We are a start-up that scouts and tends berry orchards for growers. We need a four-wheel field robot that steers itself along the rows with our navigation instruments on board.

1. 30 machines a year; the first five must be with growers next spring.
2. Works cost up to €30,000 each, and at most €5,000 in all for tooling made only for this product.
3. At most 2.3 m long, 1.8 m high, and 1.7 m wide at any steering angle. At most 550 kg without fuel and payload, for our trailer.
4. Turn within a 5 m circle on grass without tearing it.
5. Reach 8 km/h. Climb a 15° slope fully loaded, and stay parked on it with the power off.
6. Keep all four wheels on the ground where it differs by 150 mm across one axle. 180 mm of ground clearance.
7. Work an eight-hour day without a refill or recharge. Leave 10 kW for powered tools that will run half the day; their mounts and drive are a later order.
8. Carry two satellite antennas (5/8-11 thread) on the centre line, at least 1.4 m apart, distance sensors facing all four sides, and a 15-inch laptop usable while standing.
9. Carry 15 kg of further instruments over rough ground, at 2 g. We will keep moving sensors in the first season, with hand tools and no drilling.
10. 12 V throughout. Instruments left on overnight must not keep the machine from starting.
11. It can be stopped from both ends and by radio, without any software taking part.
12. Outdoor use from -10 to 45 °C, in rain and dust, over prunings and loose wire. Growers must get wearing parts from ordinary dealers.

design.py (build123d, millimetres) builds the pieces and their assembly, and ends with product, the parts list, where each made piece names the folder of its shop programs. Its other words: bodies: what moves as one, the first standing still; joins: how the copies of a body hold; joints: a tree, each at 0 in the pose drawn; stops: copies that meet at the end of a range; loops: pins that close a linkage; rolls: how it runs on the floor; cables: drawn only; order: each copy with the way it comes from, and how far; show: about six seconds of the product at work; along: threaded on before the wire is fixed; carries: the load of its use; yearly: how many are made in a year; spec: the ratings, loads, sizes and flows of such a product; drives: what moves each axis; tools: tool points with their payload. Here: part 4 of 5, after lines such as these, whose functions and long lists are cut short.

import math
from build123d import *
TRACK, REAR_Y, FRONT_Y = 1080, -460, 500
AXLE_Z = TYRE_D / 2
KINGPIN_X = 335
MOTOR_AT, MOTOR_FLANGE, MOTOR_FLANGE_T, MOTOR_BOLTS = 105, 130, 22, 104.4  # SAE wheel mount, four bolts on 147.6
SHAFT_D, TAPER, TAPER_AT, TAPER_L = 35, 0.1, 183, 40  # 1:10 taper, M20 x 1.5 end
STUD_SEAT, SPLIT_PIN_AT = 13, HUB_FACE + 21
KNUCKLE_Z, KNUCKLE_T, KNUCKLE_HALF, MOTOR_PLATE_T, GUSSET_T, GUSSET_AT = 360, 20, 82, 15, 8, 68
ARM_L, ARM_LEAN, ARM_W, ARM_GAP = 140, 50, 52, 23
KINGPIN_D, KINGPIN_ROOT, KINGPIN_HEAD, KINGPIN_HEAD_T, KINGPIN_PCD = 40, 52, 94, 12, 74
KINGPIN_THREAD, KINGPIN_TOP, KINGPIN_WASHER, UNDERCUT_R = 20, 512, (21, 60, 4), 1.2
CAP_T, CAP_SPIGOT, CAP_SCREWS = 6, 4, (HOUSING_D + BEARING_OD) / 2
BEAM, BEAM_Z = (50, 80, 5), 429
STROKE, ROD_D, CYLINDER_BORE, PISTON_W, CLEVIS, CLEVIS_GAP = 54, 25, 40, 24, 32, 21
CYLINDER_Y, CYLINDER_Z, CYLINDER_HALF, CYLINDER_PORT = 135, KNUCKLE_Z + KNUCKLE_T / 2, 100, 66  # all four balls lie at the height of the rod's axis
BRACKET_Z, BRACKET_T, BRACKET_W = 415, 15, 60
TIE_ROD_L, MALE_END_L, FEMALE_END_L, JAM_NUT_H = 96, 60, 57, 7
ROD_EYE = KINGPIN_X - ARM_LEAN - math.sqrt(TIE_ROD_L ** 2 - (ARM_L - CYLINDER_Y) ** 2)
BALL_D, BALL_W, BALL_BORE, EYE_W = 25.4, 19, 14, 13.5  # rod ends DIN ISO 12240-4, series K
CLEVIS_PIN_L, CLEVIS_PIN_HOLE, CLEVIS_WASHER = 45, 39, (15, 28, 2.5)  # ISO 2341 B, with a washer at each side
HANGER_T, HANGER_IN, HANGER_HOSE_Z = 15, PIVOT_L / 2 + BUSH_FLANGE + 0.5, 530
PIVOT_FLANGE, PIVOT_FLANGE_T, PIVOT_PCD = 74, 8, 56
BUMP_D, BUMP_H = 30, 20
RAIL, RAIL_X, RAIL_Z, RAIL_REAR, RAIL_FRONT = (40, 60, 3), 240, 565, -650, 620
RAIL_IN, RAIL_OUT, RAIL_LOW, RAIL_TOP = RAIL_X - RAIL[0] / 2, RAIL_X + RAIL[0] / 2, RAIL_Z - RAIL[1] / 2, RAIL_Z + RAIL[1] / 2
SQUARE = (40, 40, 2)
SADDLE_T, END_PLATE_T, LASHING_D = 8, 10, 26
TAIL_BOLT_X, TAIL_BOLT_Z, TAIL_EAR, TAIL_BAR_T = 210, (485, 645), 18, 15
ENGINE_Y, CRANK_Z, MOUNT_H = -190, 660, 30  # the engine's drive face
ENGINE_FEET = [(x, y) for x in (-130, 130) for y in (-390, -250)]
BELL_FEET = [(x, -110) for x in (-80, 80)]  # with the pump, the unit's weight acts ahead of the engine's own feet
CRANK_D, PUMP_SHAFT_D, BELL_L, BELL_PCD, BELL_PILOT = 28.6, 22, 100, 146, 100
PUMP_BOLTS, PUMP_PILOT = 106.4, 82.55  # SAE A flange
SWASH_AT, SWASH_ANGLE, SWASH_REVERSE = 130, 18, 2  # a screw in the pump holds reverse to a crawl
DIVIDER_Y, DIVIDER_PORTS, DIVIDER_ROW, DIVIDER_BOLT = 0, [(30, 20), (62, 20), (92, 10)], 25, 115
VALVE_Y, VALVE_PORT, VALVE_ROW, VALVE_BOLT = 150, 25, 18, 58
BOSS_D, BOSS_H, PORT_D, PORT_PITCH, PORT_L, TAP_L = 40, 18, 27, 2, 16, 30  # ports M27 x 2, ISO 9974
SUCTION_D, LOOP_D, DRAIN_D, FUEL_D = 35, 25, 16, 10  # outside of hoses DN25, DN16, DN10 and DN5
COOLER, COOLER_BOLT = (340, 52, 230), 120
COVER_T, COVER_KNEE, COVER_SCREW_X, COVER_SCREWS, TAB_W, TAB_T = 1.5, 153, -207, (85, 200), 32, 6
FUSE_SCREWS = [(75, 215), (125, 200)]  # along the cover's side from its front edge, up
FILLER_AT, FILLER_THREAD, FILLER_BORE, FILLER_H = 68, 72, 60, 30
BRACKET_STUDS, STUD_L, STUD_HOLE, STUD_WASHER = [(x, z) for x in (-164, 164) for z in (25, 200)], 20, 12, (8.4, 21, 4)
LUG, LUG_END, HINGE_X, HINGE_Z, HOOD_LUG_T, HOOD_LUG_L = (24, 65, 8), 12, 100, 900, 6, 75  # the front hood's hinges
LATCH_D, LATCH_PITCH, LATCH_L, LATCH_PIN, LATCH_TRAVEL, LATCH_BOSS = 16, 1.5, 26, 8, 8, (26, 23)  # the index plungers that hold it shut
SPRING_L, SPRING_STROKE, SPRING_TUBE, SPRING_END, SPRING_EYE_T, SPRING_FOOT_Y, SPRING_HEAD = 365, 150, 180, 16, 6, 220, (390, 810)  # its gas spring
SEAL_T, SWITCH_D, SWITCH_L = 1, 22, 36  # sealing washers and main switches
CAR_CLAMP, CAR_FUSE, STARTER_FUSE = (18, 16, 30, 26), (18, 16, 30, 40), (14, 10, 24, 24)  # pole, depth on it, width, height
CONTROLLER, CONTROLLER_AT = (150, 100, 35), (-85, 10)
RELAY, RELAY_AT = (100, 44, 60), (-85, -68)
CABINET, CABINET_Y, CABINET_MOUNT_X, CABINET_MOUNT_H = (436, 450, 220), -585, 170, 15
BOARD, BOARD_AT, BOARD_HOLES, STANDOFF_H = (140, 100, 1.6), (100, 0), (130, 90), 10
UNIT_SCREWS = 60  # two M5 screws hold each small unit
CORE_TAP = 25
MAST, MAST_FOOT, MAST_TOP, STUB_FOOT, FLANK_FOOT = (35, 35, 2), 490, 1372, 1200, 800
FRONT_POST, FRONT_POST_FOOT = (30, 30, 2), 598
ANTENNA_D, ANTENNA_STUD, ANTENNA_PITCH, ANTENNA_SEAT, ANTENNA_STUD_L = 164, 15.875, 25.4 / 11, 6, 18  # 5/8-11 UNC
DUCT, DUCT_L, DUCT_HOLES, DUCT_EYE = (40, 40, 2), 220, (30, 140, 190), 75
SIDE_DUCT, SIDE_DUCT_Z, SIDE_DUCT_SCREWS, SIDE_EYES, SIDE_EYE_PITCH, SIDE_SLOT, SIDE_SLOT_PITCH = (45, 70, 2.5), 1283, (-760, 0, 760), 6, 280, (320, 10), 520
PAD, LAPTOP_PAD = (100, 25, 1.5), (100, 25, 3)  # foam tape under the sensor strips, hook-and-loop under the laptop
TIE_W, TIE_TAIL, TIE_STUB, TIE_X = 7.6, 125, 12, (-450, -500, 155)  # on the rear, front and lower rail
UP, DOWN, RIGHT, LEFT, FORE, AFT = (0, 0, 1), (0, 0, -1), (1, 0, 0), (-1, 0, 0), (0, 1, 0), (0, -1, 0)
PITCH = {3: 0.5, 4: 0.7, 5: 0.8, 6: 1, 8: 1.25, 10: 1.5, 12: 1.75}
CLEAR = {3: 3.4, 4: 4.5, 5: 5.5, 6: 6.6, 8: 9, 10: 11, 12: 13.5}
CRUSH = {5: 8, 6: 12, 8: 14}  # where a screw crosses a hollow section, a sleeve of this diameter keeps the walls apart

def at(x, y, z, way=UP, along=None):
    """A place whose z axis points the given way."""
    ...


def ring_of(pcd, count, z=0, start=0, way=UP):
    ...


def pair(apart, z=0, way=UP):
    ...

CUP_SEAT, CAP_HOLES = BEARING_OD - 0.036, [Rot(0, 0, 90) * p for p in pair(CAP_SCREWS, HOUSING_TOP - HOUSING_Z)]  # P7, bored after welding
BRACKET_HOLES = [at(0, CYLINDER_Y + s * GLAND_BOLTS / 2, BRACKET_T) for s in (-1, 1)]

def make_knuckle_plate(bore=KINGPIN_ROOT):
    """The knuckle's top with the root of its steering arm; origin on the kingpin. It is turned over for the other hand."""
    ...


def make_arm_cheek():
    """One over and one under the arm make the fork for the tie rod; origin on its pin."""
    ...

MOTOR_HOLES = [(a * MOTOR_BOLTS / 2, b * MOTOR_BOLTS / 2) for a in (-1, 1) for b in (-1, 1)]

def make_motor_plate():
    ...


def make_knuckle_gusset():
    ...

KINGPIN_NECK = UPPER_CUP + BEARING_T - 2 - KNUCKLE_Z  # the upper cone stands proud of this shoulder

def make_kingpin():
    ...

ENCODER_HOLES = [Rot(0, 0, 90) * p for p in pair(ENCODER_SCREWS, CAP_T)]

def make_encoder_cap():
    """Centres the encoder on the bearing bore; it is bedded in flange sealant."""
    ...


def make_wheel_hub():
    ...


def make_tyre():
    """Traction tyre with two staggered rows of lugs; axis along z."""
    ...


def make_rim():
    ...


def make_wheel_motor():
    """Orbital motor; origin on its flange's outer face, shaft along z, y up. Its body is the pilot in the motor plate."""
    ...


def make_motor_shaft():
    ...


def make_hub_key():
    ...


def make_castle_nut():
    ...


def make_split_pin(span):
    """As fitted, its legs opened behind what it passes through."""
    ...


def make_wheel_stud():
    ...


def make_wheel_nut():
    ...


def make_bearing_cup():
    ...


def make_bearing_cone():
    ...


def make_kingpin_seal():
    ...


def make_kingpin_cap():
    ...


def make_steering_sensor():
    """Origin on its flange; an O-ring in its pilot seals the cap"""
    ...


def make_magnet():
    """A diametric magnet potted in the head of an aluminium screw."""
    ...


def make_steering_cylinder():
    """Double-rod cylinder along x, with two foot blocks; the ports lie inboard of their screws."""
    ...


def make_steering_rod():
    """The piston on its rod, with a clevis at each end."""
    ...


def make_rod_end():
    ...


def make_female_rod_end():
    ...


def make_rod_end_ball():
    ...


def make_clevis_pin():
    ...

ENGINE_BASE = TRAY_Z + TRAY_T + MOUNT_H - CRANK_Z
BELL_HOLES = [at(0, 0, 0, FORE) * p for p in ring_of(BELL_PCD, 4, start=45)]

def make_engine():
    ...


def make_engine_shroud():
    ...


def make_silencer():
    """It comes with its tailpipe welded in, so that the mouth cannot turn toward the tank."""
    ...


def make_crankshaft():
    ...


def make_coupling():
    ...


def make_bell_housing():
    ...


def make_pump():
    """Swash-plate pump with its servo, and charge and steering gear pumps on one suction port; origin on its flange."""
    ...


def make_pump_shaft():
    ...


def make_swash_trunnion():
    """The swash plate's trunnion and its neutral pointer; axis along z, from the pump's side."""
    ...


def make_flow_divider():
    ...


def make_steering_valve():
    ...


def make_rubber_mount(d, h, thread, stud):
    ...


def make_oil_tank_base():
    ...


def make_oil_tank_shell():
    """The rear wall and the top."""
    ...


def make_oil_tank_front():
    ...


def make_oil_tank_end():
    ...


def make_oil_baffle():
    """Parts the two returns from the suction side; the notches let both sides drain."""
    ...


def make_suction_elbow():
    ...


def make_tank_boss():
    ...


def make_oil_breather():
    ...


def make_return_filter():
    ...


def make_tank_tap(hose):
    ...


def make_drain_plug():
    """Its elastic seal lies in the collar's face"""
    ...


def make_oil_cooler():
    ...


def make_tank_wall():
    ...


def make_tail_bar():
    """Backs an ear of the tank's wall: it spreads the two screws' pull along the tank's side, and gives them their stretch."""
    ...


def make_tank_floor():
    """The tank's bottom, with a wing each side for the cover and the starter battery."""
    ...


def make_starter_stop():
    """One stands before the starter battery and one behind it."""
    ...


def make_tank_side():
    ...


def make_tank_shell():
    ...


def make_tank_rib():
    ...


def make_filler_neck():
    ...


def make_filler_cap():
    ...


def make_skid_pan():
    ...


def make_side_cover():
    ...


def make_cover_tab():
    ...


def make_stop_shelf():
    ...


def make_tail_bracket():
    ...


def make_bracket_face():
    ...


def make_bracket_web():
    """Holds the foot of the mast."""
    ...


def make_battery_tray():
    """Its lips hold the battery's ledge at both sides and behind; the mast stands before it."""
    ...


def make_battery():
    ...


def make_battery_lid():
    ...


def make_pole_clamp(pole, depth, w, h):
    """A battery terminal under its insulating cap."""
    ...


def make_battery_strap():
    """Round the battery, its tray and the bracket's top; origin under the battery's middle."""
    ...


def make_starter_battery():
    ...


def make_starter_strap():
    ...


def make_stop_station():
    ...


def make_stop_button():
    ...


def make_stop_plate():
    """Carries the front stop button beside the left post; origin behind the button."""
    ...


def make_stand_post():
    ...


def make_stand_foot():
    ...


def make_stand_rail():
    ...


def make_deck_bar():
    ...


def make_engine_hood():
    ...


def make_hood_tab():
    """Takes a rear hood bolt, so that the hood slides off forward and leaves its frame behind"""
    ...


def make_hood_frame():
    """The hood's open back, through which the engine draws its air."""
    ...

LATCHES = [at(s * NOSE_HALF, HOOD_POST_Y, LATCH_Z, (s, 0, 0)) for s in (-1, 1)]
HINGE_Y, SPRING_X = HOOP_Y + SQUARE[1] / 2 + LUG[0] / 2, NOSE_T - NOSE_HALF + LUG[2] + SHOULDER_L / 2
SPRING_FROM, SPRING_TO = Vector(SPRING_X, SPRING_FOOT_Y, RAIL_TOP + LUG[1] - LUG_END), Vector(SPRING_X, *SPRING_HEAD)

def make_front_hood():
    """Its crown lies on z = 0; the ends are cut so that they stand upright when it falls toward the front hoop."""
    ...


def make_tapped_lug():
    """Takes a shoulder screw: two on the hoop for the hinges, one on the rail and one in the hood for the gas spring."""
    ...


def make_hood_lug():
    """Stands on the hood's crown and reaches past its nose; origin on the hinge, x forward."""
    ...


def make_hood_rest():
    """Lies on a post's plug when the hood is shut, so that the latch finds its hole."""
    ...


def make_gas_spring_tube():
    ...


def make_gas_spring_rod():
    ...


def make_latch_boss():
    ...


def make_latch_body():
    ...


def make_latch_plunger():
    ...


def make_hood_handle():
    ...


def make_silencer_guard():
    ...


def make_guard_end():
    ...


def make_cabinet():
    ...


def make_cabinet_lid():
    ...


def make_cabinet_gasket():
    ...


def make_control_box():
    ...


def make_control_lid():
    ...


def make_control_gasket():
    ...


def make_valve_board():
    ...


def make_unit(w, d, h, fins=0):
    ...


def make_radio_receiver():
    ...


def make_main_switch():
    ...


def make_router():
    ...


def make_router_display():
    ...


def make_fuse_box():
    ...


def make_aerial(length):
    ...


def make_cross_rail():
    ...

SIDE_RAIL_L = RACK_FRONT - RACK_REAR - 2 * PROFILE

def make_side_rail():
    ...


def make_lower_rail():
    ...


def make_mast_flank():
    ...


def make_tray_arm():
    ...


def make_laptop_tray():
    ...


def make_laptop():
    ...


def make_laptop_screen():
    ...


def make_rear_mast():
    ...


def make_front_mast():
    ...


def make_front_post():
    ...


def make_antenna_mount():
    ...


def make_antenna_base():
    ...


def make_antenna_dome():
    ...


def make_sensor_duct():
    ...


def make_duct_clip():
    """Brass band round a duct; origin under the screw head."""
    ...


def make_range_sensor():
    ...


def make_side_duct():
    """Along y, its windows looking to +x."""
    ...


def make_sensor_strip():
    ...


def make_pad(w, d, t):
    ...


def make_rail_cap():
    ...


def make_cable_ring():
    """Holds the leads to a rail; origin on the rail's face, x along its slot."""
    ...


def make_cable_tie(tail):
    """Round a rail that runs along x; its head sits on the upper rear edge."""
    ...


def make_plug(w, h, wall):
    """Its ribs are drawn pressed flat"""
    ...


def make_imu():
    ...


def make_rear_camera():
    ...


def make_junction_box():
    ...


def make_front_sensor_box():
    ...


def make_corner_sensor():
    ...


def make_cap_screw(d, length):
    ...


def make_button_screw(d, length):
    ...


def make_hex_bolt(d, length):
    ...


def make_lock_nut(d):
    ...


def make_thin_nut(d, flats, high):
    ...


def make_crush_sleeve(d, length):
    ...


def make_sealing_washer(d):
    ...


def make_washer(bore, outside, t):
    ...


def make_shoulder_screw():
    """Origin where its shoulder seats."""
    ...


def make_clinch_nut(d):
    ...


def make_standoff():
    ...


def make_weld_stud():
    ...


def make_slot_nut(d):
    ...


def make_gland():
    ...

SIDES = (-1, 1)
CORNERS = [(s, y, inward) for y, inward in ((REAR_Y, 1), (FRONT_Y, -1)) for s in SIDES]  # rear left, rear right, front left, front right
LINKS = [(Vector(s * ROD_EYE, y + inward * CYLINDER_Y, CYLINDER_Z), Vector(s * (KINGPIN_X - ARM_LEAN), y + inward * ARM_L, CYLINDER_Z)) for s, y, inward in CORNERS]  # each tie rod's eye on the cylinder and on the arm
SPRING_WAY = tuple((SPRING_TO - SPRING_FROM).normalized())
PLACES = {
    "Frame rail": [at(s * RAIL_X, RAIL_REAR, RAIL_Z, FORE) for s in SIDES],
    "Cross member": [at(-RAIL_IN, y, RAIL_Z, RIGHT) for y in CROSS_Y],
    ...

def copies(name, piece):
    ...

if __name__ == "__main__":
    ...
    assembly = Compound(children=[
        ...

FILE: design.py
        *copies("Bump stop bolt, thread lock", make_hex_bolt(8, 70)),  # Bump stop bolt, thread lock
        *copies("Knuckle plate", make_knuckle_plate()),  # Knuckle plate
        *copies("Arm cheek", make_arm_cheek()),  # Arm cheek
        *copies("Motor plate", make_motor_plate()),  # Motor plate
        *copies("Knuckle gusset", make_knuckle_gusset()),  # Knuckle gusset
        *copies("Kingpin", make_kingpin()),  # Kingpin
        *copies("Kingpin screw, thread lock", make_cap_screw(10, 30)),  # Kingpin screw, thread lock
        *copies("Kingpin seal", make_kingpin_seal()),  # Kingpin seal
        *copies("Bearing cup", make_bearing_cup()),  # Bearing cup
        *copies("Bearing cone", make_bearing_cone()),  # Bearing cone
        *copies("Kingpin washer", make_washer(*KINGPIN_WASHER)),  # Kingpin washer
        *copies("Kingpin nut", make_lock_nut(KINGPIN_THREAD)),  # Kingpin nut
        *copies("Kingpin cap", make_kingpin_cap()),  # Kingpin cap
        *copies("Encoder cap", make_encoder_cap()),  # Encoder cap
        *copies("Steering encoder", make_steering_sensor()),  # Steering encoder
        *copies("Encoder screw, thread lock", make_cap_screw(4, 16)),  # Encoder screw, thread lock
        *copies("Encoder magnet", make_magnet()),  # Encoder magnet
        *copies("Wheel motor", make_wheel_motor()),  # Wheel motor
        *copies("Motor shaft", make_motor_shaft()),  # Motor shaft
        *copies("Motor screw, thread lock", make_cap_screw(12, 35)),  # Motor screw, thread lock
        *copies("Hub key", make_hub_key()),  # Hub key
        *copies("Wheel hub", make_wheel_hub()),  # Wheel hub
        *copies("Wheel stud", make_wheel_stud()),  # Wheel stud
        *copies("Hub washer", make_washer(21, 44, 3)),  # Hub washer
        *copies("Castle nut", make_castle_nut()),  # Castle nut
        *copies("Split pin", make_split_pin(30)),  # Split pin
        *copies("Rim", make_rim()),  # Rim
        *copies("Tyre", make_tyre()),  # Tyre
        *copies("Wheel nut", make_wheel_nut()),  # Wheel nut
        *copies("Steering cylinder", make_steering_cylinder()),  # Steering cylinder
        *copies("Steering rod", make_steering_rod()),  # Steering rod
        *copies("Cylinder screw, thread lock", make_cap_screw(10, 90)),  # Cylinder screw, thread lock
        *copies("Female rod end", make_female_rod_end()),  # Female rod end
        *copies("Female rod end ball", make_rod_end_ball()),  # Female rod end ball
        *copies("Jam nut", make_thin_nut(BALL_BORE, 21, JAM_NUT_H)),  # Jam nut
        *copies("Rod end", make_rod_end()),  # Rod end
        *copies("Rod end ball", make_rod_end_ball()),  # Rod end ball
        *copies("Clevis pin", make_clevis_pin()),  # Clevis pin
        *copies("Head washer", make_washer(*CLEVIS_WASHER)),  # Head washer
        *copies("Clevis washer", make_washer(*CLEVIS_WASHER)),  # Clevis washer
        *copies("Clevis split pin", make_split_pin(BALL_BORE + 3)),  # Clevis split pin
        *copies("Engine", make_engine()),  # Engine
        *copies("Engine shroud", make_engine_shroud()),  # Engine shroud
        *copies("Silencer", make_silencer()),  # Silencer
        *copies("Crankshaft", make_crankshaft()),  # Crankshaft
        *copies("Coupling", make_coupling()),  # Coupling
        *copies("Bell housing", make_bell_housing()),  # Bell housing
        *copies("Bell screw, thread lock", make_cap_screw(10, 25)),  # Bell screw, thread lock
        *copies("Pump", make_pump()),  # Pump
        *copies("Pump shaft", make_pump_shaft()),  # Pump shaft
        *copies("Swash trunnion", make_swash_trunnion()),  # Swash trunnion
        *copies("Pump bolt, thread lock", make_hex_bolt(10, 25)),  # Pump bolt, thread lock
        *copies("Engine mount", make_rubber_mount(40, MOUNT_H, 8, 23)),  # Engine mount
        *copies("Engine mount nut", make_lock_nut(8)),  # Engine mount nut
        *copies("Flow divider", make_flow_divider()),  # Flow divider
        *copies("Steering valve", make_steering_valve()),  # Steering valve
        *copies("Sensor hub", make_unit(90, 50, 26)),  # Sensor hub
        *copies("Valve screw, thread lock", make_cap_screw(8, 16)),  # Valve screw, thread lock
        *copies("Sensor hub screw, thread lock", make_button_screw(5, 12)),  # Sensor hub screw, thread lock
        *copies("Oil tank base", make_oil_tank_base()),  # Oil tank base
        *copies("Oil tank shell", make_oil_tank_shell()),  # Oil tank shell
        *copies("Oil tank front", make_oil_tank_front()),  # Oil tank front
        *copies("Oil tank end", make_oil_tank_end()),  # Oil tank end
        *copies("Oil baffle", make_oil_baffle()),  # Oil baffle
        *copies("Tank boss", make_tank_boss()),  # Tank boss
        *copies("Oil breather", make_oil_breather()),  # Oil breather
        *copies("Drain inlet", make_tank_tap(DRAIN_D)),  # Drain inlet
        *copies("Return filter", make_return_filter()),  # Return filter
        *copies("Suction elbow", make_suction_elbow()),  # Suction elbow
        *copies("Drain plug", make_drain_plug()),  # Drain plug
        *copies("Fuel tap", make_tank_tap(FUEL_D)),  # Fuel tap
        *copies("Oil cooler", make_oil_cooler()),  # Oil cooler
        *copies("Cooler screw, thread lock", make_cap_screw(8, 50)),  # Cooler screw, thread lock
        *copies("Frame bolt", make_hex_bolt(8, 80)),  # Frame bolt
        *copies("Frame nut", make_lock_nut(8)),  # Frame nut
        *copies("Tank wall", make_tank_wall()),  # Tank wall
        *copies("Tank floor", make_tank_floor()),  # Tank floor
        *copies("Tank shell", make_tank_shell()),  # Tank shell
        *copies("Skid pan", make_skid_pan()),  # Skid pan
        *copies("Stop shelf", make_stop_shelf()),  # Stop shelf
        *copies("Side cover", make_side_cover()),  # Side cover
        *copies("Tank side", make_tank_side()),  # Tank side
        *copies("Tank rib", make_tank_rib()),  # Tank rib
        *copies("Filler neck", make_filler_neck()),  # Filler neck
        *copies("Filler cap", make_filler_cap()),  # Filler cap
        *copies("Cover tab", make_cover_tab()),  # Cover tab
        *copies("Fuse box", make_fuse_box()),  # Fuse box
        *copies("Cover screw, thread lock", make_button_screw(5, 8)),  # Cover screw, thread lock
        *copies("Tail bar", make_tail_bar()),  # Tail bar
        *copies("Tail washer", make_washer(10.5, 20, 2)),  # Tail washer
        *copies("Tail screw, thread lock", make_cap_screw(10, 35)),  # Tail screw, thread lock
        *copies("Weld stud", make_weld_stud()),  # Weld stud
        *copies("Bracket washer", make_washer(*STUD_WASHER)),  # Bracket washer
        *copies("Bracket nut", make_lock_nut(8)),  # Bracket nut
        *copies("Tail bracket", make_tail_bracket()),  # Tail bracket
        *copies("Bracket face", make_bracket_face()),  # Bracket face
        *copies("Bracket web", make_bracket_web()),  # Bracket web
        *copies("Battery tray", make_battery_tray()),  # Battery tray
        *copies("Battery", make_battery()),  # Battery
        *copies("Battery lid", make_battery_lid()),  # Battery lid
        *copies("Battery strap", make_battery_strap()),  # Battery strap
        *copies("Pole clamp", make_pole_clamp(*CAR_CLAMP)),  # Pole clamp
        *copies("Pole fuse", make_pole_clamp(*CAR_FUSE)),  # Pole fuse
        *copies("Starter battery", make_starter_battery()),  # Starter battery
        *copies("Starter stop", make_starter_stop()),  # Starter stop
        *copies("Starter pole fuse", make_pole_clamp(*STARTER_FUSE)),  # Starter pole fuse
        *copies("Starter strap", make_starter_strap()),  # Starter strap
        *copies("Emergency stop station", make_stop_station()),  # Emergency stop station
        *copies("Emergency stop button", make_stop_button()),  # Emergency stop button
        *copies("Stop plate", make_stop_plate()),  # Stop plate
        *copies("Stop screw", make_button_screw(5, 10)),  # Stop screw
        *copies("Stand foot", make_stand_foot()),  # Stand foot
        *copies("Stand post", make_stand_post()),  # Stand post
        *copies("Stand rail", make_stand_rail()),  # Stand rail
        *copies("Deck bar", make_deck_bar()),  # Deck bar
        *copies("Tube plug", make_plug(*SQUARE)),  # Tube plug
        *copies("Engine hood", make_engine_hood()),  # Engine hood
        *copies("Hood frame", make_hood_frame()),  # Hood frame
        *copies("Hood tab", make_hood_tab()),  # Hood tab
        *copies("Hood clinch nut", make_clinch_nut(6)),  # Hood clinch nut
        *copies("Hood bolt, thread lock", make_hex_bolt(6, 50)),  # Hood bolt, thread lock
        *copies("Front hood", make_front_hood()),  # Front hood
        *copies("Hood handle", make_hood_handle()),  # Hood handle
        *copies("Hood lug", make_hood_lug()),  # Hood lug
        *copies("Tapped lug", make_tapped_lug()),  # Tapped lug
        *copies("Shoulder screw, thread lock", make_shoulder_screw()),  # Shoulder screw, thread lock
        *copies("Hood rest", make_hood_rest()),  # Hood rest
        *copies("Latch boss", make_latch_boss()),  # Latch boss
        *copies("Latch body", make_latch_body()),  # Latch body
        *copies("Latch plunger", make_latch_plunger()),  # Latch plunger
        *copies("Gas spring tube", make_gas_spring_tube()),  # Gas spring tube
        *copies("Gas spring rod", make_gas_spring_rod()),  # Gas spring rod
        *copies("Panel bolt", make_hex_bolt(6, 50)),  # Panel bolt
        *copies("Sealing washer M6", make_sealing_washer(6)),  # Sealing washer M6
        *copies("Panel nut", make_lock_nut(6)),  # Panel nut
        *copies("Silencer guard", make_silencer_guard()),  # Silencer guard
        *copies("Guard end", make_guard_end()),  # Guard end
        *copies("Control box", make_control_box()),  # Control box
        *copies("Control lid", make_control_lid()),  # Control lid
        *copies("Control gasket", make_control_gasket()),  # Control gasket
        *copies("Vehicle controller", make_unit(*CONTROLLER, 10)),  # Vehicle controller
        *copies("Radio receiver", make_radio_receiver()),  # Radio receiver
        *copies("Safety relay", make_unit(*RELAY)),  # Safety relay
        *copies("Cabinet", make_cabinet()),  # Cabinet
        *copies("Cabinet lid", make_cabinet_lid()),  # Cabinet lid
        *copies("Cabinet gasket", make_cabinet_gasket()),  # Cabinet gasket
        *copies("Lid clinch nut", make_clinch_nut(5)),  # Lid clinch nut
        *copies("Lid screw, thread lock", make_button_screw(5, 10)),  # Lid screw, thread lock
        *copies("Cabinet mount", make_rubber_mount(20, CABINET_MOUNT_H, 6, 18)),  # Cabinet mount
        *copies("Cabinet nut", make_lock_nut(6)),  # Cabinet nut
        *copies("Main switch", make_main_switch()),  # Main switch
        *copies("Switch nut", make_thin_nut(SWITCH_D, 27, 5)),  # Switch nut
        *copies("Cable gland", make_gland()),  # Cable gland
        *copies("Gland nut", make_thin_nut(16, 22, 5)),  # Gland nut
        *copies("Standoff", make_standoff()),  # Standoff
        *copies("Valve board", make_valve_board()),  # Valve board
        *copies("Board screw", make_cap_screw(3, 8)),  # Board screw
        *copies("Computer", make_unit(170, 120, 58, 12)),  # Computer
        *copies("RTK receiver", make_unit(100, 60, 34)),  # RTK receiver
        *copies("Converter", make_unit(100, 60, 32, 7)),  # Converter
        *copies("Fuse block", make_unit(140, 60, 35)),  # Fuse block
        *copies("Router", make_router()),  # Router
        *copies("Router display", make_router_display()),  # Router display
        *copies("Unit screw, nylon patch", make_button_screw(5, 10)),  # Unit screw, nylon patch
        *copies("Sealing washer M5", make_sealing_washer(5)),  # Sealing washer M5
        *copies("Whip aerial", make_aerial(145)),  # Whip aerial
        *copies("Long aerial", make_aerial(205)),  # Long aerial
        *copies("Aerial nut", make_thin_nut(8, 13, 4)),  # Aerial nut
        *copies("Rear mast", make_rear_mast()),  # Rear mast
        *copies("Front mast", make_front_mast()),  # Front mast
        *copies("Mast flank", make_mast_flank()),  # Mast flank
        *copies("Front post", make_front_post()),  # Front post
        *copies("Post plug", make_plug(*FRONT_POST)),  # Post plug
        *copies("Antenna mount", make_antenna_mount()),  # Antenna mount
        *copies("Antenna base", make_antenna_base()),  # Antenna base
        *copies("Antenna dome", make_antenna_dome()),  # Antenna dome
        *copies("Cross rail", make_cross_rail()),  # Cross rail
        *copies("Side rail", make_side_rail()),  # Side rail
        *copies("Lower rail", make_lower_rail()),  # Lower rail
        *copies("Rail cap", make_rail_cap()),  # Rail cap
        *copies("Cable ring", make_cable_ring()),  # Cable ring
        *copies("White cable tie", make_cable_tie(TIE_TAIL)),  # White cable tie
        *copies("Black cable tie", make_cable_tie(TIE_STUB)),  # Black cable tie
        *copies("Corner screw, thread lock", make_button_screw(8, 60)),  # Corner screw, thread lock
        *copies("Mast screw, thread lock", make_cap_screw(8, 45)),  # Mast screw, thread lock
        *copies("Post screw, thread lock", make_cap_screw(8, 40)),  # Post screw, thread lock
        *copies("Flank screw, thread lock", make_cap_screw(5, 30)),  # Flank screw, thread lock
        *copies("Mast sleeve", make_crush_sleeve(8, MAST[1])),  # Mast sleeve
        *copies("Post sleeve", make_crush_sleeve(8, FRONT_POST[1])),  # Post sleeve
        *copies("Slot nut M8", make_slot_nut(8)),  # Slot nut M8
        *copies("Sensor duct", make_sensor_duct()),  # Sensor duct
        *copies("Range sensor", make_range_sensor()),  # Range sensor
        *copies("Duct plug", make_plug(*DUCT)),  # Duct plug
        *copies("Duct clip", make_duct_clip()),  # Duct clip
        *copies("Duct screw, thread lock", make_cap_screw(5, 50)),  # Duct screw, thread lock
        *copies("Duct sleeve", make_crush_sleeve(5, DUCT[1])),  # Duct sleeve
        *copies("Side duct", make_side_duct()),  # Side duct
        *copies("Side duct sleeve", make_crush_sleeve(5, SIDE_DUCT[0])),  # Side duct sleeve
        *copies("Sensor strip", make_sensor_strip()),  # Sensor strip
        *copies("Mounting pad", make_pad(*PAD)),  # Mounting pad
        *copies("Side duct plug", make_plug(*SIDE_DUCT)),  # Side duct plug
        *copies("Long screw", make_cap_screw(5, 55)),  # Long screw
        *copies("IMU", make_imu()),  # IMU
        *copies("Front sensor box", make_front_sensor_box()),  # Front sensor box
        *copies("Junction box", make_junction_box()),  # Junction box
        *copies("Ear screw", make_cap_screw(5, 16)),  # Ear screw
        *copies("Rear camera", make_rear_camera()),  # Rear camera
        *copies("Camera screw, thread lock", make_cap_screw(5, 40)),  # Camera screw, thread lock
        *copies("Camera sleeve", make_crush_sleeve(5, MAST[1])),  # Camera sleeve
        *copies("Corner sensor", make_corner_sensor()),  # Corner sensor
        *copies("Corner sensor screw", make_cap_screw(8, 40)),  # Corner sensor screw
        *copies("Tray arm", make_tray_arm()),  # Tray arm
        *copies("Laptop tray", make_laptop_tray()),  # Laptop tray
        *copies("Tray screw", make_cap_screw(5, 30)),  # Tray screw
        *copies("Tray nut", make_lock_nut(5)),  # Tray nut
        *copies("Laptop supply", make_unit(150, 80, 85)),  # Laptop supply
        *copies("Laptop pad", make_pad(*LAPTOP_PAD)),  # Laptop pad
        *copies("Laptop", make_laptop()),  # Laptop
        *copies("Laptop screen", make_laptop_screen()),  # Laptop screen
        *copies("Slot nut M5", make_slot_nut(5)),  # Slot nut M5
    ])


# ======================================================================== the product

def named(name, *numbers):
    """Copies by their numbers, or all of them."""
    return [f"{name}-{k}" for k in numbers or range(1, len(PLACES[name]) + 1)]


def share(k, parts, *names):
    """The copies that belong to corner k of 4, axle k of 2, and so on."""
    return [copy for name in names for size in [len(PLACES[name]) // parts] for copy in named(name)[k * size:(k + 1) * size]]


def place_of(copy):
    name, _, k = copy.rpartition("-")
    return PLACES[name][int(k) - 1]


def xyz(v):
    return [round(c, 3) + 0 for c in v]


def female(d, depth, *places, pitch=None):
    return [{"male": False, "d": d, "pitch": pitch or PITCH[d], "from": xyz(p.position), "to": xyz((p * Pos(0, 0, -depth)).position)} for p in places]


def male(d, start, end, pitch=None, way=UP):
    return [{"male": True, "d": d, "pitch": pitch or PITCH[d], "from": xyz(Vector(way) * start), "to": xyz(Vector(way) * end)}]


def made(name, material, finish, threads=(), **more):
    return {name: {"folder": name.lower().replace(" ", "_"), "material": material, "finish": finish, **({"threads": threads} if threads else {}), **more}}


def bought(name, sold_as, material, finish, grams, threads=(), **more):
    return {name: {"bought": sold_as, "material": material, "finish": finish, "grams": grams, **({"threads": threads} if threads else {}), **more}}


S235, S355, DC01, C45, STAINLESS, SHEET_ALU, EXTRUDED = "mild steel S235", "structural steel S355", "steel DC01", "steel C45", "stainless steel 304", "aluminium 5052-H32", "aluminium 6063-T6"
ALLOY = "alloy steel 42CrMo4"  # bought tempered, about 30 HRC
DARK, GREY, SLATE, ORANGE, PALE = "#1c2226 paint", "#9db0bf paint", "#6c7c88 paint", "#ee6a14 paint", "#dcddd3 paint"
ZINC, BLACK, WHITE = "zinc steel", "black plastic", "#e6eaee plastic"
UNIT_THREADS = female(5, 10, *pair(UNIT_SCREWS, 0, DOWN))
PORT_THREAD = male(PORT_D, 0, -PORT_L, PORT_PITCH)
WHEEL = "wheel, 23 x 12-12 traction tyre on a 12 x 9 steel rim, 5 x 140"
MOTOR = "hydraulic orbital wheel motor 200 cm3, 175 bar, with speed encoder, spring-applied brake 280 N m and its manual release screw"
CYLINDER = "hydraulic steering cylinder 40/25 x 108, double rod with clevis ends, 160 bar"
PETROL = "petrol engine, V-twin combustion motor 747 cm3, 20.1 kW at 3600 rpm, with electric start, 12 V 20 A alternator, speed encoder and silencer with spark screen"
HYDROSTAT = "hydraulic swash-plate pump 21 cm3, SAE A, with 12 V servo and its angle encoder, mechanical stroke limiter set to 2 degrees in reverse, 175 bar reliefs, towing bypass, 4 cm3 charge pump and 4 cm3 gear pump"
CONE = "taper roller bearing 32008, 40 x 68 x 19"
ROD_END, FEMALE_END = "rod end DIN ISO 12240-4 K, male M14, lined, 21 kN", "rod end DIN ISO 12240-4 K, female M14, lined, 24 kN"
GAS_SPRING = "gas spring with eyes 6/15, stroke 150, length 365, 200 N"
LATCH = "index plunger M16 x 1.5 with an 8 mm pin and a rest position, stainless"
CAR = "lithium iron phosphate battery 12.8 V 120 Ah with protection circuit, case L5"
STATION = "emergency stop button in its box, two break contacts, IP65"
GNSS = "multi-band GNSS antenna, 5/8-11 mount, TNC"
NOTEBOOK, MODEM = "laptop, 15 inch, 19 V 65 W", "outdoor LTE router 12 V 6 W with status display"

# The units' screws are bought with a polyamide patch to DIN 267-28, as liquid thread lock would crack the router's case.
SCREWS = {
    "Pivot screw, thread lock": ("ISO4762", 8, 20), "Bump stop bolt, thread lock": ("ISO4017", 8, 70), "Motor screw, thread lock": ("ISO4762", 12, 35), "Cylinder screw, thread lock": ("ISO4762", 10, 90),
    "Kingpin screw, thread lock": ("ISO4762", 10, 30), "Encoder screw, thread lock": ("ISO4762", 4, 16), "Belly bolt, thread lock": ("ISO4017", 6, 12),
    "Bell screw, thread lock": ("ISO4762", 10, 25), "Pump bolt, thread lock": ("ISO4017", 10, 25), "Valve screw, thread lock": ("ISO4762", 8, 16), "Sensor hub screw, thread lock": ("ISO7380", 5, 12),
    "Cooler screw, thread lock": ("ISO4762", 8, 50), "Frame bolt": ("ISO4017", 8, 80), "Cover screw, thread lock": ("ISO7380", 5, 8), "Tail screw, thread lock": ("ISO4762", 10, 35), "Stop screw": ("ISO7380", 5, 10),
    "Hood bolt, thread lock": ("ISO4017", 6, 50), "Panel bolt": ("ISO4017", 6, 50), "Lid screw, thread lock": ("ISO7380", 5, 10), "Board screw": ("ISO4762", 3, 8), "Unit screw, nylon patch": ("ISO7380", 5, 10),
    "Corner screw, thread lock": ("ISO7380", 8, 60), "Mast screw, thread lock": ("ISO4762", 8, 45), "Post screw, thread lock": ("ISO4762", 8, 40), "Flank screw, thread lock": ("ISO4762", 5, 30), "Duct screw, thread lock": ("ISO4762", 5, 50),
    "Long screw": ("ISO4762", 5, 55), "Ear screw": ("ISO4762", 5, 16), "Camera screw, thread lock": ("ISO4762", 5, 40), "Corner sensor screw": ("ISO4762", 8, 40), "Tray screw": ("ISO4762", 5, 30),
}
SLEEVES = {"Rail sleeve": (8, RAIL[1], S235, DARK), "Frame sleeve": (8, SQUARE[1], S235, DARK), "Panel sleeve": (6, SQUARE[0], S235, GREY), "Mast sleeve": (8, MAST[1], S235, SLATE),
           "Camera sleeve": (5, MAST[1], S235, SLATE), "Post sleeve": (8, FRONT_POST[1], S235, GREY), "Duct sleeve": (5, DUCT[1], "aluminium", "aluminium"), "Side duct sleeve": (5, SIDE_DUCT[0], "aluminium", "aluminium")}
STANDARD = {
    **{name: f"{standard} M{d}x{length}" for name, (standard, d, length) in SCREWS.items()},
    "Engine mount nut": "ISO7040 M8", "Frame nut": "ISO7040 M8", "Bracket nut": "ISO7040 M8", "Panel nut": "ISO7040 M6", "Cabinet nut": "ISO7040 M6", "Tray nut": "ISO7040 M5",
    "Kingpin nut": "ISO10511 M20x1.5", "Head washer": "ISO7089 M14", "Clevis washer": "ISO7089 M14", "Tail washer": "ISO7089 M10", "Belly clinch nut": "CLINCH M6",
    "Jam nut": "ISO4035 M14", "Aerial nut": "ISO4035 M8", "Hood clinch nut": "CLINCH M6", "Lid clinch nut": "CLINCH M5", "Standoff": f"STANDOFF M3x{STANDOFF_H}", "Cable gland": "GLAND M16",
}

PIECES = [
    *(made(name, S235, DARK) for name in ("Frame rail", "Cross member", "Axle saddle", "Front hoop", "Hood post", "Oil tank base", "Oil tank shell", "Oil tank front", "Oil tank end", "Oil baffle", "Belly guard")),
    *(made(name, S355, DARK) for name in ("Engine tray", "Rear beam", "Front beam", "Pivot tube", "Knuckle gusset", "Arm cheek", "Tow eye")),
    made("Kingpin housing", S355, DARK, female(4, 12, *CAP_HOLES)),
    made("Cylinder bracket", S355, DARK, female(10, BRACKET_T, *BRACKET_HOLES)),
    made("End plate", S355, DARK, female(10, END_PLATE_T, *(at(TAIL_BOLT_X - RAIL_X, z - RAIL_Z, END_PLATE_T) for z in TAIL_BOLT_Z))),
    made("Pivot hanger", S355, DARK, female(8, HANGER_T, *ring_of(PIVOT_PCD, 3, HANGER_T, 90))),
    made("Knuckle plate", S355, DARK, female(10, KNUCKLE_T, *ring_of(KINGPIN_PCD, 4, KNUCKLE_T, 45))),
    made("Motor plate", S355, DARK, female(12, MOTOR_PLATE_T, *(at(x, y, MOTOR_PLATE_T) for x, y in MOTOR_HOLES))),
    made("Kingpin", ALLOY, ZINC, male(KINGPIN_THREAD, KINGPIN_NECK + 4, KINGPIN_TOP - KNUCKLE_Z, 1.5) + female(8, 11, at(0, 0, KINGPIN_TOP - KNUCKLE_Z))),
    made("Encoder cap", "aluminium 6061-T6", "aluminium", female(4, CAP_T + CAP_SPIGOT, *ENCODER_HOLES)), made("Wheel hub", C45, ZINC),
    made("Pivot pin", ALLOY, ZINC, female(8, 8, at(0, 0, PIVOT_FLANGE_T), pitch=1)),
    made("Tapped lug", S235, DARK, female(5, LUG[2], at(0, 0, 0))),
    made("Tank boss", S235, DARK, female(PORT_D, BOSS_H, at(0, 0, BOSS_H), pitch=PORT_PITCH)),
    *(made(name, S235, GREY) for name in ("Tank wall", "Tank floor", "Tank shell", "Tank side", "Tank rib", "Stop shelf", "Skid pan", "Stand foot", "Stand post", "Stand rail", "Deck bar", "Front post", "Tail bar", "Starter stop", "Stop plate")),
    made("Filler neck", S235, GREY, male(FILLER_THREAD, 14, FILLER_H, 2)),
    made("Cover tab", S235, GREY, female(5, TAB_T, *(at(0, d, 0) for d in COVER_SCREWS))),
    made("Side cover", DC01, GREY),
    *(made(name, S235, SLATE) for name in ("Tail bracket", "Bracket face", "Bracket web", "Battery tray", "Rear mast", "Front mast")),
    made("Antenna mount", S235, SLATE, male(ANTENNA_STUD, ANTENNA_SEAT + 5, ANTENNA_SEAT + ANTENNA_STUD_L, ANTENNA_PITCH)),
    made("Engine hood", DC01, ORANGE), *(made(name, S235, ORANGE) for name in ("Front hood", "Hood frame", "Hood handle", "Hood lug", "Hood rest")),
    made("Hood tab", S235, ORANGE, female(6, TAB_T, at(0, 0, 0))), made("Latch boss", S235, ORANGE, female(LATCH_D, LATCH_BOSS[1], at(0, 0, LATCH_BOSS[1]), pitch=LATCH_PITCH)),
    made("Silencer guard", STAINLESS, "stainless steel"), made("Guard end", STAINLESS, "stainless steel"),
    made("Control box", DC01, DARK), made("Control lid", DC01, DARK), made("Cabinet", DC01, PALE), made("Cabinet lid", DC01, PALE),
    made("Control gasket", "foam", "black rubber"), made("Cabinet gasket", "foam", "black rubber"),
    made("Valve board", "FR4", "green plastic"),
    *(made(name, EXTRUDED, "aluminium") for name in ("Cross rail", "Mast flank", "Tray arm")),
    made("Side rail", EXTRUDED, "aluminium", female(8, CORE_TAP, at(0, 0, SIDE_RAIL_L), at(0, 0, 0, DOWN))),
    made("Lower rail", EXTRUDED, "aluminium", female(8, CORE_TAP, at(0, 0, 0, DOWN))),
    made("Laptop tray", SHEET_ALU, "aluminium"), made("Sensor duct", "PVC", WHITE), made("Side duct", "PVC", WHITE), made("Duct clip", "brass C260", "brass"),

    bought("Tyre", WHEEL, "rubber NR", "black rubber", 11500), bought("Rim", WHEEL, "mild steel", "#aab4bf paint", 6500),
    bought("Wheel motor", MOTOR, "cast iron", DARK, 11000),
    bought("Motor shaft", MOTOR, "alloy steel", "steel", 1100, male(20, TAPER_AT + TAPER_L - MOTOR_AT, SPLIT_PIN_AT + 7 - MOTOR_AT, 1.5)),
    bought("Hub key", "parallel key DIN6885 A 10 x 8 x 32, steel C45", C45, "steel", 19),
    bought("Hub washer", "plain washer 21 x 44 x 3, hardened", "steel", ZINC, 28),
    bought("Castle nut", "castle nut DIN 935 M20 x 1.5", "steel", ZINC, 70, female(20, 15.5, at(0, 0, 15.5), pitch=1.5)),
    bought("Split pin", "opened split pin ISO 1234 4 x 36", "mild steel", ZINC, 4, set=True),
    bought("Wheel stud", "knurled wheel stud M12 x 1.5 x 35, class 10.9", "steel", ZINC, 40, male(12, -11, -35, 1.5)),
    bought("Wheel nut", "flanged wheel nut M12 x 1.5", "steel", ZINC, 20, female(12, 12, at(0, 0, 12), pitch=1.5)),
    bought("Bearing cup", CONE, "bearing steel 100Cr6", "ground steel", 92), bought("Bearing cone", CONE, "bearing steel 100Cr6", "ground steel", 180),
    bought("Kingpin seal", "shaft seal 50 x 68 x 8, NBR", "rubber NBR", "black rubber", 20),
    bought("Pivot bush", "wrapped bronze flanged bush 35 x 39 x 26, flange 50 x 2, with grease pockets", "phosphor bronze", "bronze", 67),
    bought("Kingpin washer", "large washer ISO 7093 M20, 21 x 60 x 4, hardened", "steel", ZINC, 78),
    bought("Kingpin cap", "sealing end cap 68 x 8", "steel", BLACK, 45),
    bought("Steering encoder", "touchless Hall angle encoder 5 V, flange 48 with pilot 20, IP67", "PA6-GF30", BLACK, 50),
    bought("Encoder magnet", "screw-in position magnet for an angle encoder, M8, thread lock", "aluminium", "aluminium", 6, male(8, 0, -8)),
    bought("Steering cylinder", CYLINDER, "steel", DARK, 3600),
    bought("Steering rod", CYLINDER, "steel", "chrome", 1900),
    bought("Rod end", ROD_END, "steel", ZINC, 88, male(BALL_BORE, 24, MALE_END_L, 2, RIGHT)), bought("Rod end ball", ROD_END, "bearing steel", "chrome", 38),
    bought("Female rod end", FEMALE_END, "steel", ZINC, 122, female(BALL_BORE, 25, at(FEMALE_END_L, 0, 0, RIGHT), pitch=2)), bought("Female rod end ball", FEMALE_END, "bearing steel", "chrome", 38),
    bought("Clevis pin", "clevis pin ISO 2341 B 14 x 45, hardened, zinc-plated", "steel", ZINC, 64),
    bought("Clevis split pin", "opened split pin ISO 1234 4 x 25", "mild steel", ZINC, 3, set=True),
    bought("Shoulder screw, thread lock", "shoulder screw 6 x 10, M5, ISO 7379, 12.9", "alloy steel 12.9", ZINC, 6, male(5, -2.4, -9.5)),
    bought("Gas spring tube", GAS_SPRING, "mild steel S235", "black paint", 90), bought("Gas spring rod", GAS_SPRING, "steel", "chrome", 47),
    bought("Latch body", LATCH, STAINLESS, "stainless steel", 35, male(LATCH_D, -1, -LATCH_L, LATCH_PITCH)), bought("Latch plunger", LATCH, STAINLESS, BLACK, 35),
    bought("Bump stop", "rubber bump stop 30 x 20, tapped M8", "rubber NR", "black rubber", 30, female(8, 12, at(0, 0, 0))),
    bought("Engine", PETROL, "aluminium", "#7d8286 paint", 38700, female(10, 20, *BELL_HOLES) + female(8, 24, *(at(x, y - ENGINE_Y, ENGINE_BASE, DOWN) for x, y in ENGINE_FEET))),
    bought("Engine shroud", PETROL, "PP", "#18223c plastic", 8000), bought("Silencer", PETROL, "steel", "blackened steel", 4500), bought("Crankshaft", PETROL, "steel", "steel", 1300),
    bought("Coupling", "flexible jaw coupling size 28, keyed bores 28.6 and 22", "steel", "steel", 1100),
    bought("Bell housing", "bell housing with foot, engine 146 to SAE A", "aluminium", "aluminium", 2100,
           female(10, 16, *(at(0, BELL_L, 0, FORE) * p for p in pair(PUMP_BOLTS))) + female(8, 24, *(at(x, y - ENGINE_Y, ENGINE_BASE, DOWN) for x, y in BELL_FEET))),
    bought("Pump", HYDROSTAT, "cast iron", DARK, 16500), bought("Pump shaft", HYDROSTAT, "steel", "steel", 450), bought("Swash trunnion", HYDROSTAT, "steel", ZINC, 120),
    bought("Engine mount", "rubber buffer mount 40 x 30 M8, two studs 23 mm", "rubber NR on steel plates", "black rubber", 95, male(8, 0, -23) + male(8, MOUNT_H, MOUNT_H + 23)),
    bought("Cabinet mount", "rubber buffer mount 20 x 15 M6, two studs 18 mm", "rubber NR on steel plates", "black rubber", 20, male(6, 0, -18) + male(6, CABINET_MOUNT_H, CABINET_MOUNT_H + 18)),
    bought("Flow divider", "four-way hydraulic flow divider 80 l/min with 120 bar cross-port reliefs on the rear pair, and 12 V 1.2 A valves for differential lock and brake release", "aluminium", "aluminium", 6000, female(8, 16, *pair(2 * DIVIDER_BOLT, 0, DOWN))),
    bought("Steering valve", "proportional valve bank, two closed-centre sections with load checks and 140 bar cross-port shock valves, unloading inlet with 120 bar relief, 12 V 1.2 A coils", "steel", ZINC, 6000, female(8, 16, *pair(2 * VALVE_BOLT, 0, DOWN))),
    bought("Oil breather", "filler breather with dipstick, M27 x 2", "PA6", BLACK, 90, PORT_THREAD),
    bought("Return filter", "tank-top return filter 25 l/min with drop pipe, M27 x 2", "aluminium", "aluminium", 660, PORT_THREAD),
    bought("Suction elbow", "weld-on hose elbow 90 degrees, DN25", S235, DARK, 130),
    bought("Drain plug", "screw plug DIN908 M27x2, steel, hexagon socket 12, with FKM seal", "steel", ZINC, 85, PORT_THREAD),
    bought("Drain inlet", "hose fitting M27 x 2 to hose DN10", "steel", ZINC, 120, PORT_THREAD),
    bought("Fuel tap", "fuel outlet with strainer and anti-siphon check, M27 x 2 to hose DN5", "brass", "brass", 130, PORT_THREAD),
    bought("Grease nipple", "grease nipple DIN 71412 A M8 x 1", "steel", ZINC, 4, male(8, 0, -5.5, 1)),
    bought("Harness grommet", "rubber grommet for a 50 mm hole in 5 mm plate", "rubber EPDM", "black rubber", 12),
    bought("Pole clamp", "battery terminal clamp with insulating cap", "PA6", BLACK, 70),
    bought("Pole fuse", "battery terminal clamp with 15 A cube fuse and insulating cap", "PA6", BLACK, 110),
    bought("Starter pole fuse", "battery terminal clamp with a direct starter stud, a 40 A fused way and insulating cap", "PA6", BLACK, 70),
    bought("Main switch", "rotary main switch 12 V 40 A, 22 mm panel hole, IP65", "PA6", BLACK, 45, male(SWITCH_D, 0, -14, 1.5)),

    bought("Switch nut", "panel nut M22 x 1.5", "PA6", BLACK, 3, female(SWITCH_D, 5, at(0, 0, 5), pitch=1.5)),
    *(bought(f"Sealing washer M{d}", f"bonded sealing washer M{d}, stainless with NBR lip", STAINLESS, "steel", 0.5) for d in (5, 6)),
    bought("Laptop pad", "self-adhesive hook-and-loop pad 100 x 25 x 3", "PA6", BLACK, 4),
    bought("Rail cap", "end cap for profile 40 x 40, ribbed peg", "PA6", "grey plastic", 6), bought("Cable ring", "cable clip for profile, slot 8", "PA6", BLACK, 4),
    *(bought(f"{colour} cable tie", f"cable tie 7.6 wide, UV-stabilised, {colour.lower()}", "PA6", finish, 5, flexible=True) for colour, finish in (("White", WHITE), ("Black", BLACK))),
    bought("Oil cooler", "oil cooler with fan 12 V 80 W", "aluminium", "#80868a paint", 4800, female(8, 16, *pair(2 * COOLER_BOLT, 0, DOWN))),
    bought("Filler cap", "vented fuel cap M72 x 2", "aluminium", "#aeb8c0 paint", 220, female(FILLER_THREAD, 20, at(0, 0, 0), pitch=2)),
    bought("Weld stud", "weld stud M8 x 20, ISO 13918 PT, steel 4.8", "mild steel", ZINC, 8, male(8, 1, STUD_L)),
    bought("Bracket washer", "heavy washer DIN 7349 M8, 8.4 x 21 x 4", "steel", ZINC, 9),
    bought("Fuse box", "sealed fuse box, 6 blade fuses, 30 A main", "PA6", BLACK, 300, female(5, 10, *(at(x, y, 0) for x, y in FUSE_SCREWS))),
    bought("Battery", CAR, "PP", "#c9d6e2 plastic", 13100), bought("Battery lid", CAR, "PP", "#1d3a86 plastic", 900),
    bought("Starter battery", "AGM starter battery 12 V 22 Ah", "ABS", BLACK, 6200),
    bought("Battery strap", "lashing strap 24 mm", "polyester webbing", "#2a1d1a fabric", 60, flexible=True), bought("Starter strap", "lashing strap 24 mm, short", "polyester webbing", "black fabric", 40, flexible=True),
    bought("Emergency stop station", STATION, "PC", "#e8b81c plastic", 170, female(5, 10, *pair(40, 0, DOWN))), bought("Emergency stop button", STATION, "PC", "#d01c28 plastic", 25),
    bought("Sensor hub", "CAN sensor hub 12 V, eight inputs and a 2 A output, IP67", "PA6", BLACK, 180, UNIT_THREADS),
    bought("Vehicle controller", "engine and fan controller 12 V, CAN", "aluminium", "aluminium", 700, UNIT_THREADS),
    bought("Radio receiver", "radio remote control receiver 12 V, 868 MHz, with two safety stop contacts", "PA6", BLACK, 350, UNIT_THREADS),
    bought("Safety relay", "two-channel safety relay 12 V, three force-guided contacts 8 A, with cross-fault detection", "PA6", "#e8b81c plastic", 250, UNIT_THREADS),
    bought("Computer", "fanless computer 12 V 25 W", "aluminium", "#30343a paint", 1400, UNIT_THREADS),
    bought("RTK receiver", "dual-antenna RTK receiver 12 V 3 W", "aluminium", "aluminium", 250, UNIT_THREADS),
    bought("Converter", "DC/DC converter 9-18 V to 12 V 10 A, fused", "aluminium", "aluminium", 350, UNIT_THREADS),
    bought("Fuse block", "fused distribution block 12 V, eight ways", "PA6", "grey plastic", 250, UNIT_THREADS),
    bought("Laptop supply", "laptop supply 12 V to 19 V 90 W, IP65", "ABS", "#aab2bf plastic", 600, UNIT_THREADS),
    bought("Router", MODEM, "ASA", "#e9e9e2 plastic", 450, UNIT_THREADS), bought("Router display", MODEM, "glass", "#2b3a48 plastic", 20),
    bought("Rear camera", "rear camera 12 V 3 W, IP67", "aluminium", "#10141f paint", 400, UNIT_THREADS),
    bought("Whip aerial", "whip aerial 868 MHz, M8 stud", "TPE", BLACK, 25, male(8, 0, -10)), bought("Long aerial", "whip aerial 2.4 GHz, M8 stud", "ASA", WHITE, 30, male(8, 0, -10)),
    bought("Antenna base", GNSS, "aluminium", "#15171c paint", 260, female(ANTENNA_STUD, ANTENNA_STUD_L + 3, at(0, 0, 0, DOWN), pitch=ANTENNA_PITCH)), bought("Antenna dome", GNSS, "ASA", "#f0f3f8 plastic", 190),
    bought("Range sensor", "infrared range sensor 12 V, CAN", "ABS", BLACK, 20), bought("Sensor strip", "ultrasonic sensor strip 12 V, six heads, CAN", "ABS", BLACK, 450),
    bought("Mounting pad", "double-sided acrylic foam tape pad 100 x 25 x 1.5", "foam", "grey plastic", 3),
    bought("Corner sensor", "ultrasonic corner sensor 12 V, CAN", "ABS", WHITE, 70), bought("IMU", "inertial measurement unit 12 V, CAN, IP67", "ASA", "#b9c6d2 plastic", 300),
    bought("Front sensor box", "front camera and range sensor unit 12 V 8 W, IP65", "ASA", "#a9b3c6 plastic", 1800), bought("Junction box", "CAN junction box 12 V, IP66", "ASA", "#9fb4c4 plastic", 450),
    bought("Laptop", NOTEBOOK, "aluminium", "#aab2bd paint", 1700), bought("Laptop screen", NOTEBOOK, "ABS", "#0e1014 plastic", 600),
    bought("Gland nut", "gland lock nut M16 x 1.5", "PA6", "grey plastic", 2, female(16, 5, at(0, 0, 5), pitch=1.5)),
    *(bought(f"Slot nut M{d}", f"T-slot nut for profile, slot 8, M{d}, drop-in, steel", "mild steel", ZINC, 13, female(d, 7.6, at(0, 0, 1.2))) for d in (5, 8)),
    *(bought(name, f"ribbed tube plug {size[0]} x {size[1]}", "HDPE", finish, 9) for name, size, finish in (("Rail plug", RAIL, BLACK), ("Tube plug", SQUARE, "grey plastic"), ("Post plug", FRONT_POST, "grey plastic"), ("Duct plug", DUCT, WHITE), ("Side duct plug", SIDE_DUCT, WHITE))),
    *({name: {"bought": f"spacer sleeve {CRUSH[d]} x {CLEAR[d]} x {length}, {material}", "material": material, "finish": finish}} for name, (d, length, material, finish) in SLEEVES.items()),
    *({name: {"bought": standard, **({"finish": ZINC} if name in SCREWS else {})}} for name, standard in STANDARD.items()),
]

# ---- What moves as one
CORNER_NAMES, AXLE_NAMES = ["rear left", "rear right", "front left", "front right"], ["rear", "front"]
PIN_PARTS = ("Clevis pin", "Head washer", "Clevis washer", "Clevis split pin")  # of each corner's two, the first is on the cylinder's rod
BODIES = {
    "chassis": [],
    "front axle": [*named("Front beam"), *named("Pivot tube"), *named("Pivot bush"),
                   *share(1, 2, "Kingpin housing", "Cylinder bracket", "Kingpin seal", "Bearing cup", "Kingpin cap", "Encoder cap", "Steering encoder", "Encoder screw, thread lock", "Steering cylinder", "Cylinder screw, thread lock")],
    **{f"{axle} rod": [f"Steering rod-{k + 1}", *share(k, 2, "Female rod end ball"), *(copy for name in PIN_PARTS for copy in share(k, 2, name)[::2])] for k, axle in enumerate(AXLE_NAMES)},
    **{f"{corner} knuckle": [*share(k, 4, "Knuckle plate", "Arm cheek", "Motor plate", "Knuckle gusset", "Kingpin", "Kingpin screw, thread lock", "Bearing cone", "Kingpin washer", "Kingpin nut"),
                             *share(k, 4, "Wheel motor", "Motor screw, thread lock", "Rod end ball"),
                             *(share(k, 4, name)[1] for name in PIN_PARTS), *(share(k // 2, 2, "Encoder magnet") if k % 2 else [])] for k, corner in enumerate(CORNER_NAMES)},
    **{f"{corner} tie rod": share(k, 4, "Female rod end", "Jam nut", "Rod end") for k, corner in enumerate(CORNER_NAMES)},
    **{f"{corner} wheel": share(k, 4, "Motor shaft", "Hub key", "Wheel hub", "Wheel stud", "Hub washer", "Castle nut", "Split pin", "Rim", "Tyre", "Wheel nut") for k, corner in enumerate(CORNER_NAMES)},
    "engine shaft": ["Crankshaft-1", "Coupling-1", "Pump shaft-1"],
    "swash plate": ["Swash trunnion-1"],
    "front hood": ["Front hood-1", *share(0, 1, "Hood handle", "Hood lug", "Hood rest", "Latch boss", "Latch body"), "Tapped lug-4", "Shoulder screw, thread lock-4"],
    "gas spring rod": ["Gas spring rod-1"], "gas spring tube": ["Gas spring tube-1"], "left latch": ["Latch plunger-1"], "right latch": ["Latch plunger-2"],
}
CARRIER = ["chassis", "front axle"]


def steer_angle(push):
    """The turn of a knuckle when the rod moves toward it: 28.6 degrees for the inner wheel, 20.9 for the outer, 25 for the axle."""
    arm, reach = math.hypot(ARM_LEAN, ARM_L), Vector(ROD_EYE + push - KINGPIN_X, CYLINDER_Y)
    return math.degrees(math.atan2(reach.Y, reach.X) - math.acos((arm ** 2 + reach.length ** 2 - TIE_ROD_L ** 2) / (2 * arm * reach.length)) - math.atan2(ARM_L, -ARM_LEAN))


def hood_angle():
    """How far the front hood has opened when its gas spring is fully out."""
    hinge = Vector(SPRING_X, HINGE_Y, HINGE_Z)
    foot, head = SPRING_FROM - hinge, SPRING_TO - hinge
    return math.degrees(math.acos((foot.length ** 2 + head.length ** 2 - SPRING_L ** 2) / (2 * foot.length * head.length))) - foot.get_angle(head)


HOOD_OPEN, SPRING_OUT = round(hood_angle(), 2), round(SPRING_L - (SPRING_TO - SPRING_FROM).length, 2)
BUMP_EDGE = Vector(RAIL_X + BUMP_D / 2, RAIL_LOW - BUMP_H - BEAM_Z)
ROCK = round(math.degrees(math.atan2(BUMP_EDGE.Y, BUMP_EDGE.X) - math.asin(BEAM[1] / 2 / BUMP_EDGE.length)), 2)
JOINTS = [
    {"name": "axle rocking", "type": "hinge", "on": "chassis", "moves": "front axle", "at": [0, FRONT_Y, BEAM_Z], "axis": FORE, "range": [-ROCK, ROCK], "holds_by": "load"},
    *({"name": f"{axle} steering", "type": "slide", "on": CARRIER[k], "moves": f"{axle} rod", "at": xyz(PLACES["Steering rod"][k].position), "axis": RIGHT, "range": [-STROKE, STROKE]} for k, axle in enumerate(AXLE_NAMES)),
    *(joint for k, (corner, (s, y, inward)) in enumerate(zip(CORNER_NAMES, CORNERS)) for joint in (
        {"name": f"{corner} kingpin", "type": "hinge", "on": CARRIER[k // 2], "moves": f"{corner} knuckle", "at": [s * KINGPIN_X, y, BEAM_Z], "axis": UP,
         "range": sorted(round(s * inward * steer_angle(push), 2) for push in (-STROKE, STROKE))},
        {"name": f"{corner} tie rod", "type": "hinge", "on": f"{AXLE_NAMES[k // 2]} rod", "moves": f"{corner} tie rod", "at": xyz(LINKS[k][0]), "axis": UP},
        {"name": f"{corner} wheel", "type": "hinge", "on": f"{corner} knuckle", "moves": f"{corner} wheel", "at": [s * TRACK / 2, y, AXLE_Z], "axis": LEFT})),
    {"name": "engine shaft", "type": "hinge", "on": "chassis", "moves": "engine shaft", "at": [0, ENGINE_Y, CRANK_Z], "axis": FORE},
    {"name": "swash plate", "type": "hinge", "on": "chassis", "moves": "swash plate", "at": xyz(PLACES["Swash trunnion"][0].position), "axis": RIGHT, "range": [-SWASH_REVERSE, SWASH_ANGLE]},
    # The hood stays shut by its weight; the gas spring lifts it over the last two thirds and holds it up with a third to spare.
    {"name": "front hood", "type": "hinge", "on": "chassis", "moves": "front hood", "at": [0, HINGE_Y, HINGE_Z], "axis": LEFT, "range": [0, HOOD_OPEN], "holds_by": ["Gas spring tube-1", "Gas spring rod-1"],
     "after": {"left latch": LATCH_TRAVEL, "right latch": LATCH_TRAVEL}},
    *({"name": f"{side} latch", "type": "slide", "on": "front hood", "moves": f"{side} latch", "at": xyz(LATCHES[k].position), "axis": (SIDES[k], 0, 0), "range": [0, LATCH_TRAVEL],
       "holds_by": share(k, 2, "Latch body", "Latch plunger")} for k, side in enumerate(("left", "right"))),
    {"name": "gas spring foot", "type": "hinge", "on": "chassis", "moves": "gas spring rod", "at": xyz(SPRING_FROM), "axis": RIGHT},
    {"name": "gas spring", "type": "slide", "on": "gas spring rod", "moves": "gas spring tube", "at": xyz(SPRING_TO), "axis": SPRING_WAY, "range": [0, SPRING_OUT]},
]
LOOPS = [*({"between": [f"{corner} tie rod", f"{corner} knuckle"], "at": xyz(eye), "axis": UP} for corner, (_, eye) in zip(CORNER_NAMES, LINKS)),
         {"between": ["gas spring tube", "front hood"], "at": xyz(SPRING_TO), "axis": RIGHT}]
STOPS = [*({"joint": "axle rocking", "at": -s * ROCK, "between": ["Front beam-1", f"Bump stop-{k + 1}"]} for k, s in enumerate(SIDES)),
         *({"joint": f"{axle} steering", "at": s * STROKE, "between": [f"Steering rod-{k + 1}", f"Steering cylinder-{k + 1}"]} for k, axle in enumerate(AXLE_NAMES) for s in SIDES),
         {"joint": "front hood", "at": 0, "between": ["Hood rest-1", "Tube plug-5"]}, {"joint": "front hood", "at": HOOD_OPEN, "between": ["Gas spring rod-1", "Gas spring tube-1"]}]

# Wheels: 200 cm3 at 120 bar (175 peak) and 85 %; the pump's 75 l/min turn four of them at 93 rpm, 10 km/h, and about 6 % less under load.
# Steering: 766 mm2 of piston at 80 bar (120 peak); the valves' load checks hold it up to the shock valves' 140 bar. Engine: 20.1 kW at 3600 rpm. The swash plate's figures are an estimate
DRIVES = [
    *({"joint": f"{corner} wheel", "by": [f"Wheel motor-{k + 1}", f"Motor shaft-{k + 1}"], "rated": 325, "peak": (325, 470)[k // 2], "speed": 558, "brake": True} for k, corner in enumerate(CORNER_NAMES)),
    *({"joint": f"{axle} steering", "by": [f"Steering cylinder-{k + 1}", f"Steering rod-{k + 1}"], "rated": 6100, "peak": 9100, "speed": 65} for k, axle in enumerate(AXLE_NAMES)),
    {"joint": "engine shaft", "by": ["Engine-1", "Crankshaft-1"], "rated": 53, "peak": 57, "speed": 21600},
    {"joint": "swash plate", "by": ["Pump-1", "Swash trunnion-1"], "rated": 20, "peak": 30, "speed": 40},
]


# ---- Joins. Steel is MAG welded, the guard and the thin covers TIG, the studs by capacitor discharge.
# The folded boxes' own corners are welded shut too; no beads are drawn
def joined(how, first, *others):
    return [[first, other, how] for group in others for other in ([group] if isinstance(group, str) else group)]


def each(how, names, others):
    """Joins the copies of one list, in equal shares, to those of a shorter one."""
    return [[copy, others[k * len(others) // len(names)], how] for k, copy in enumerate(names)]


JOINS = [
    *(join for k, rail in enumerate(named("Frame rail")) for join in joined("weld", rail, named("Cross member"), named("Pivot hanger"), "Engine tray-1", "Front hoop-1", share(k, 2, "End plate", "Axle saddle", "Tow eye", "Hood post"))),
    *each("weld", named("Rail sleeve"), named("Frame rail")), *joined("weld", "Cross member-2", named("Frame sleeve", 1, 2)),
    *joined("weld", "Front hoop-1", named("Frame sleeve")[2:], named("Tapped lug", 1, 2)), *each("weld", named("Panel sleeve"), named("Stand post")), *each("weld", named("Post sleeve"), named("Front post")),
    *joined("weld", "Front mast-1", "Mast sleeve-1"), *joined("weld", "Rear mast-1", named("Mast sleeve", 2, 3), named("Camera sleeve")),
    ["Pivot hanger-2", "Cross member-2", "weld"], ["Tapped lug-3", "Frame rail-1", "weld"], ["Stop plate-1", "Front post-1", "weld"], *joined("press", "Engine tray-1", named("Belly clinch nut")),
    *joined("weld", "Rear beam-1", named("Axle saddle"), share(0, 2, "Kingpin housing", "Cylinder bracket")),
    *joined("weld", "Front beam-1", "Pivot tube-1", share(1, 2, "Kingpin housing", "Cylinder bracket")),
    *joined("press", "Pivot tube-1", named("Pivot bush")),
    *(join for name in ("Motor plate", "Knuckle gusset", "Arm cheek") for join in each("weld", named(name), named("Knuckle plate"))),
    *each("weld", named("Knuckle gusset"), named("Motor plate")), *each("press", named("Kingpin"), named("Knuckle plate")),
    # The cones are a transition fit, k5: the nut pushes the upper one along to set the bearings
    *each("press", named("Bearing cup"), named("Kingpin housing")), *each("press", named("Bearing cone"), named("Kingpin")), *each("press", named("Kingpin seal"), named("Kingpin housing")),
    *each("press", named("Kingpin cap"), named("Kingpin housing", 1, 3)),
    *each("press", named("Wheel stud"), named("Wheel hub")),
    *joined("press", "Coupling-1", "Crankshaft-1", "Pump shaft-1"),  # two keyed hubs with set screws and a spider, drawn as one piece
    *joined("weld", "Oil tank shell-1", "Oil tank base-1", named("Oil tank end"), named("Tank boss")[:3], "Suction elbow-1", "Oil baffle-1"),
    *joined("weld", "Oil tank base-1", named("Oil tank end"), "Oil baffle-1", "Tank boss-4"),
    *joined("weld", "Oil tank front-1", "Oil tank shell-1", "Oil tank base-1", named("Oil tank end")),
    *joined("weld", "Tank floor-1", "Tank wall-1", "Tank shell-1", named("Tank side"), "Skid pan-1", "Tank boss-5", named("Starter stop")),
    *joined("weld", "Tank wall-1", "Tank shell-1", named("Tank side"), "Tank boss-6", named("Tail bar")), *each("weld", named("Tail bar"), named("Tank side")),
    *joined("weld", "Tank shell-1", named("Tank side"), "Filler neck-1", named("Weld stud"), named("Tank rib")),
    ["Cover tab-1", "Tank side-1", "weld"], ["Stop shelf-1", "Tank side-2", "weld"],
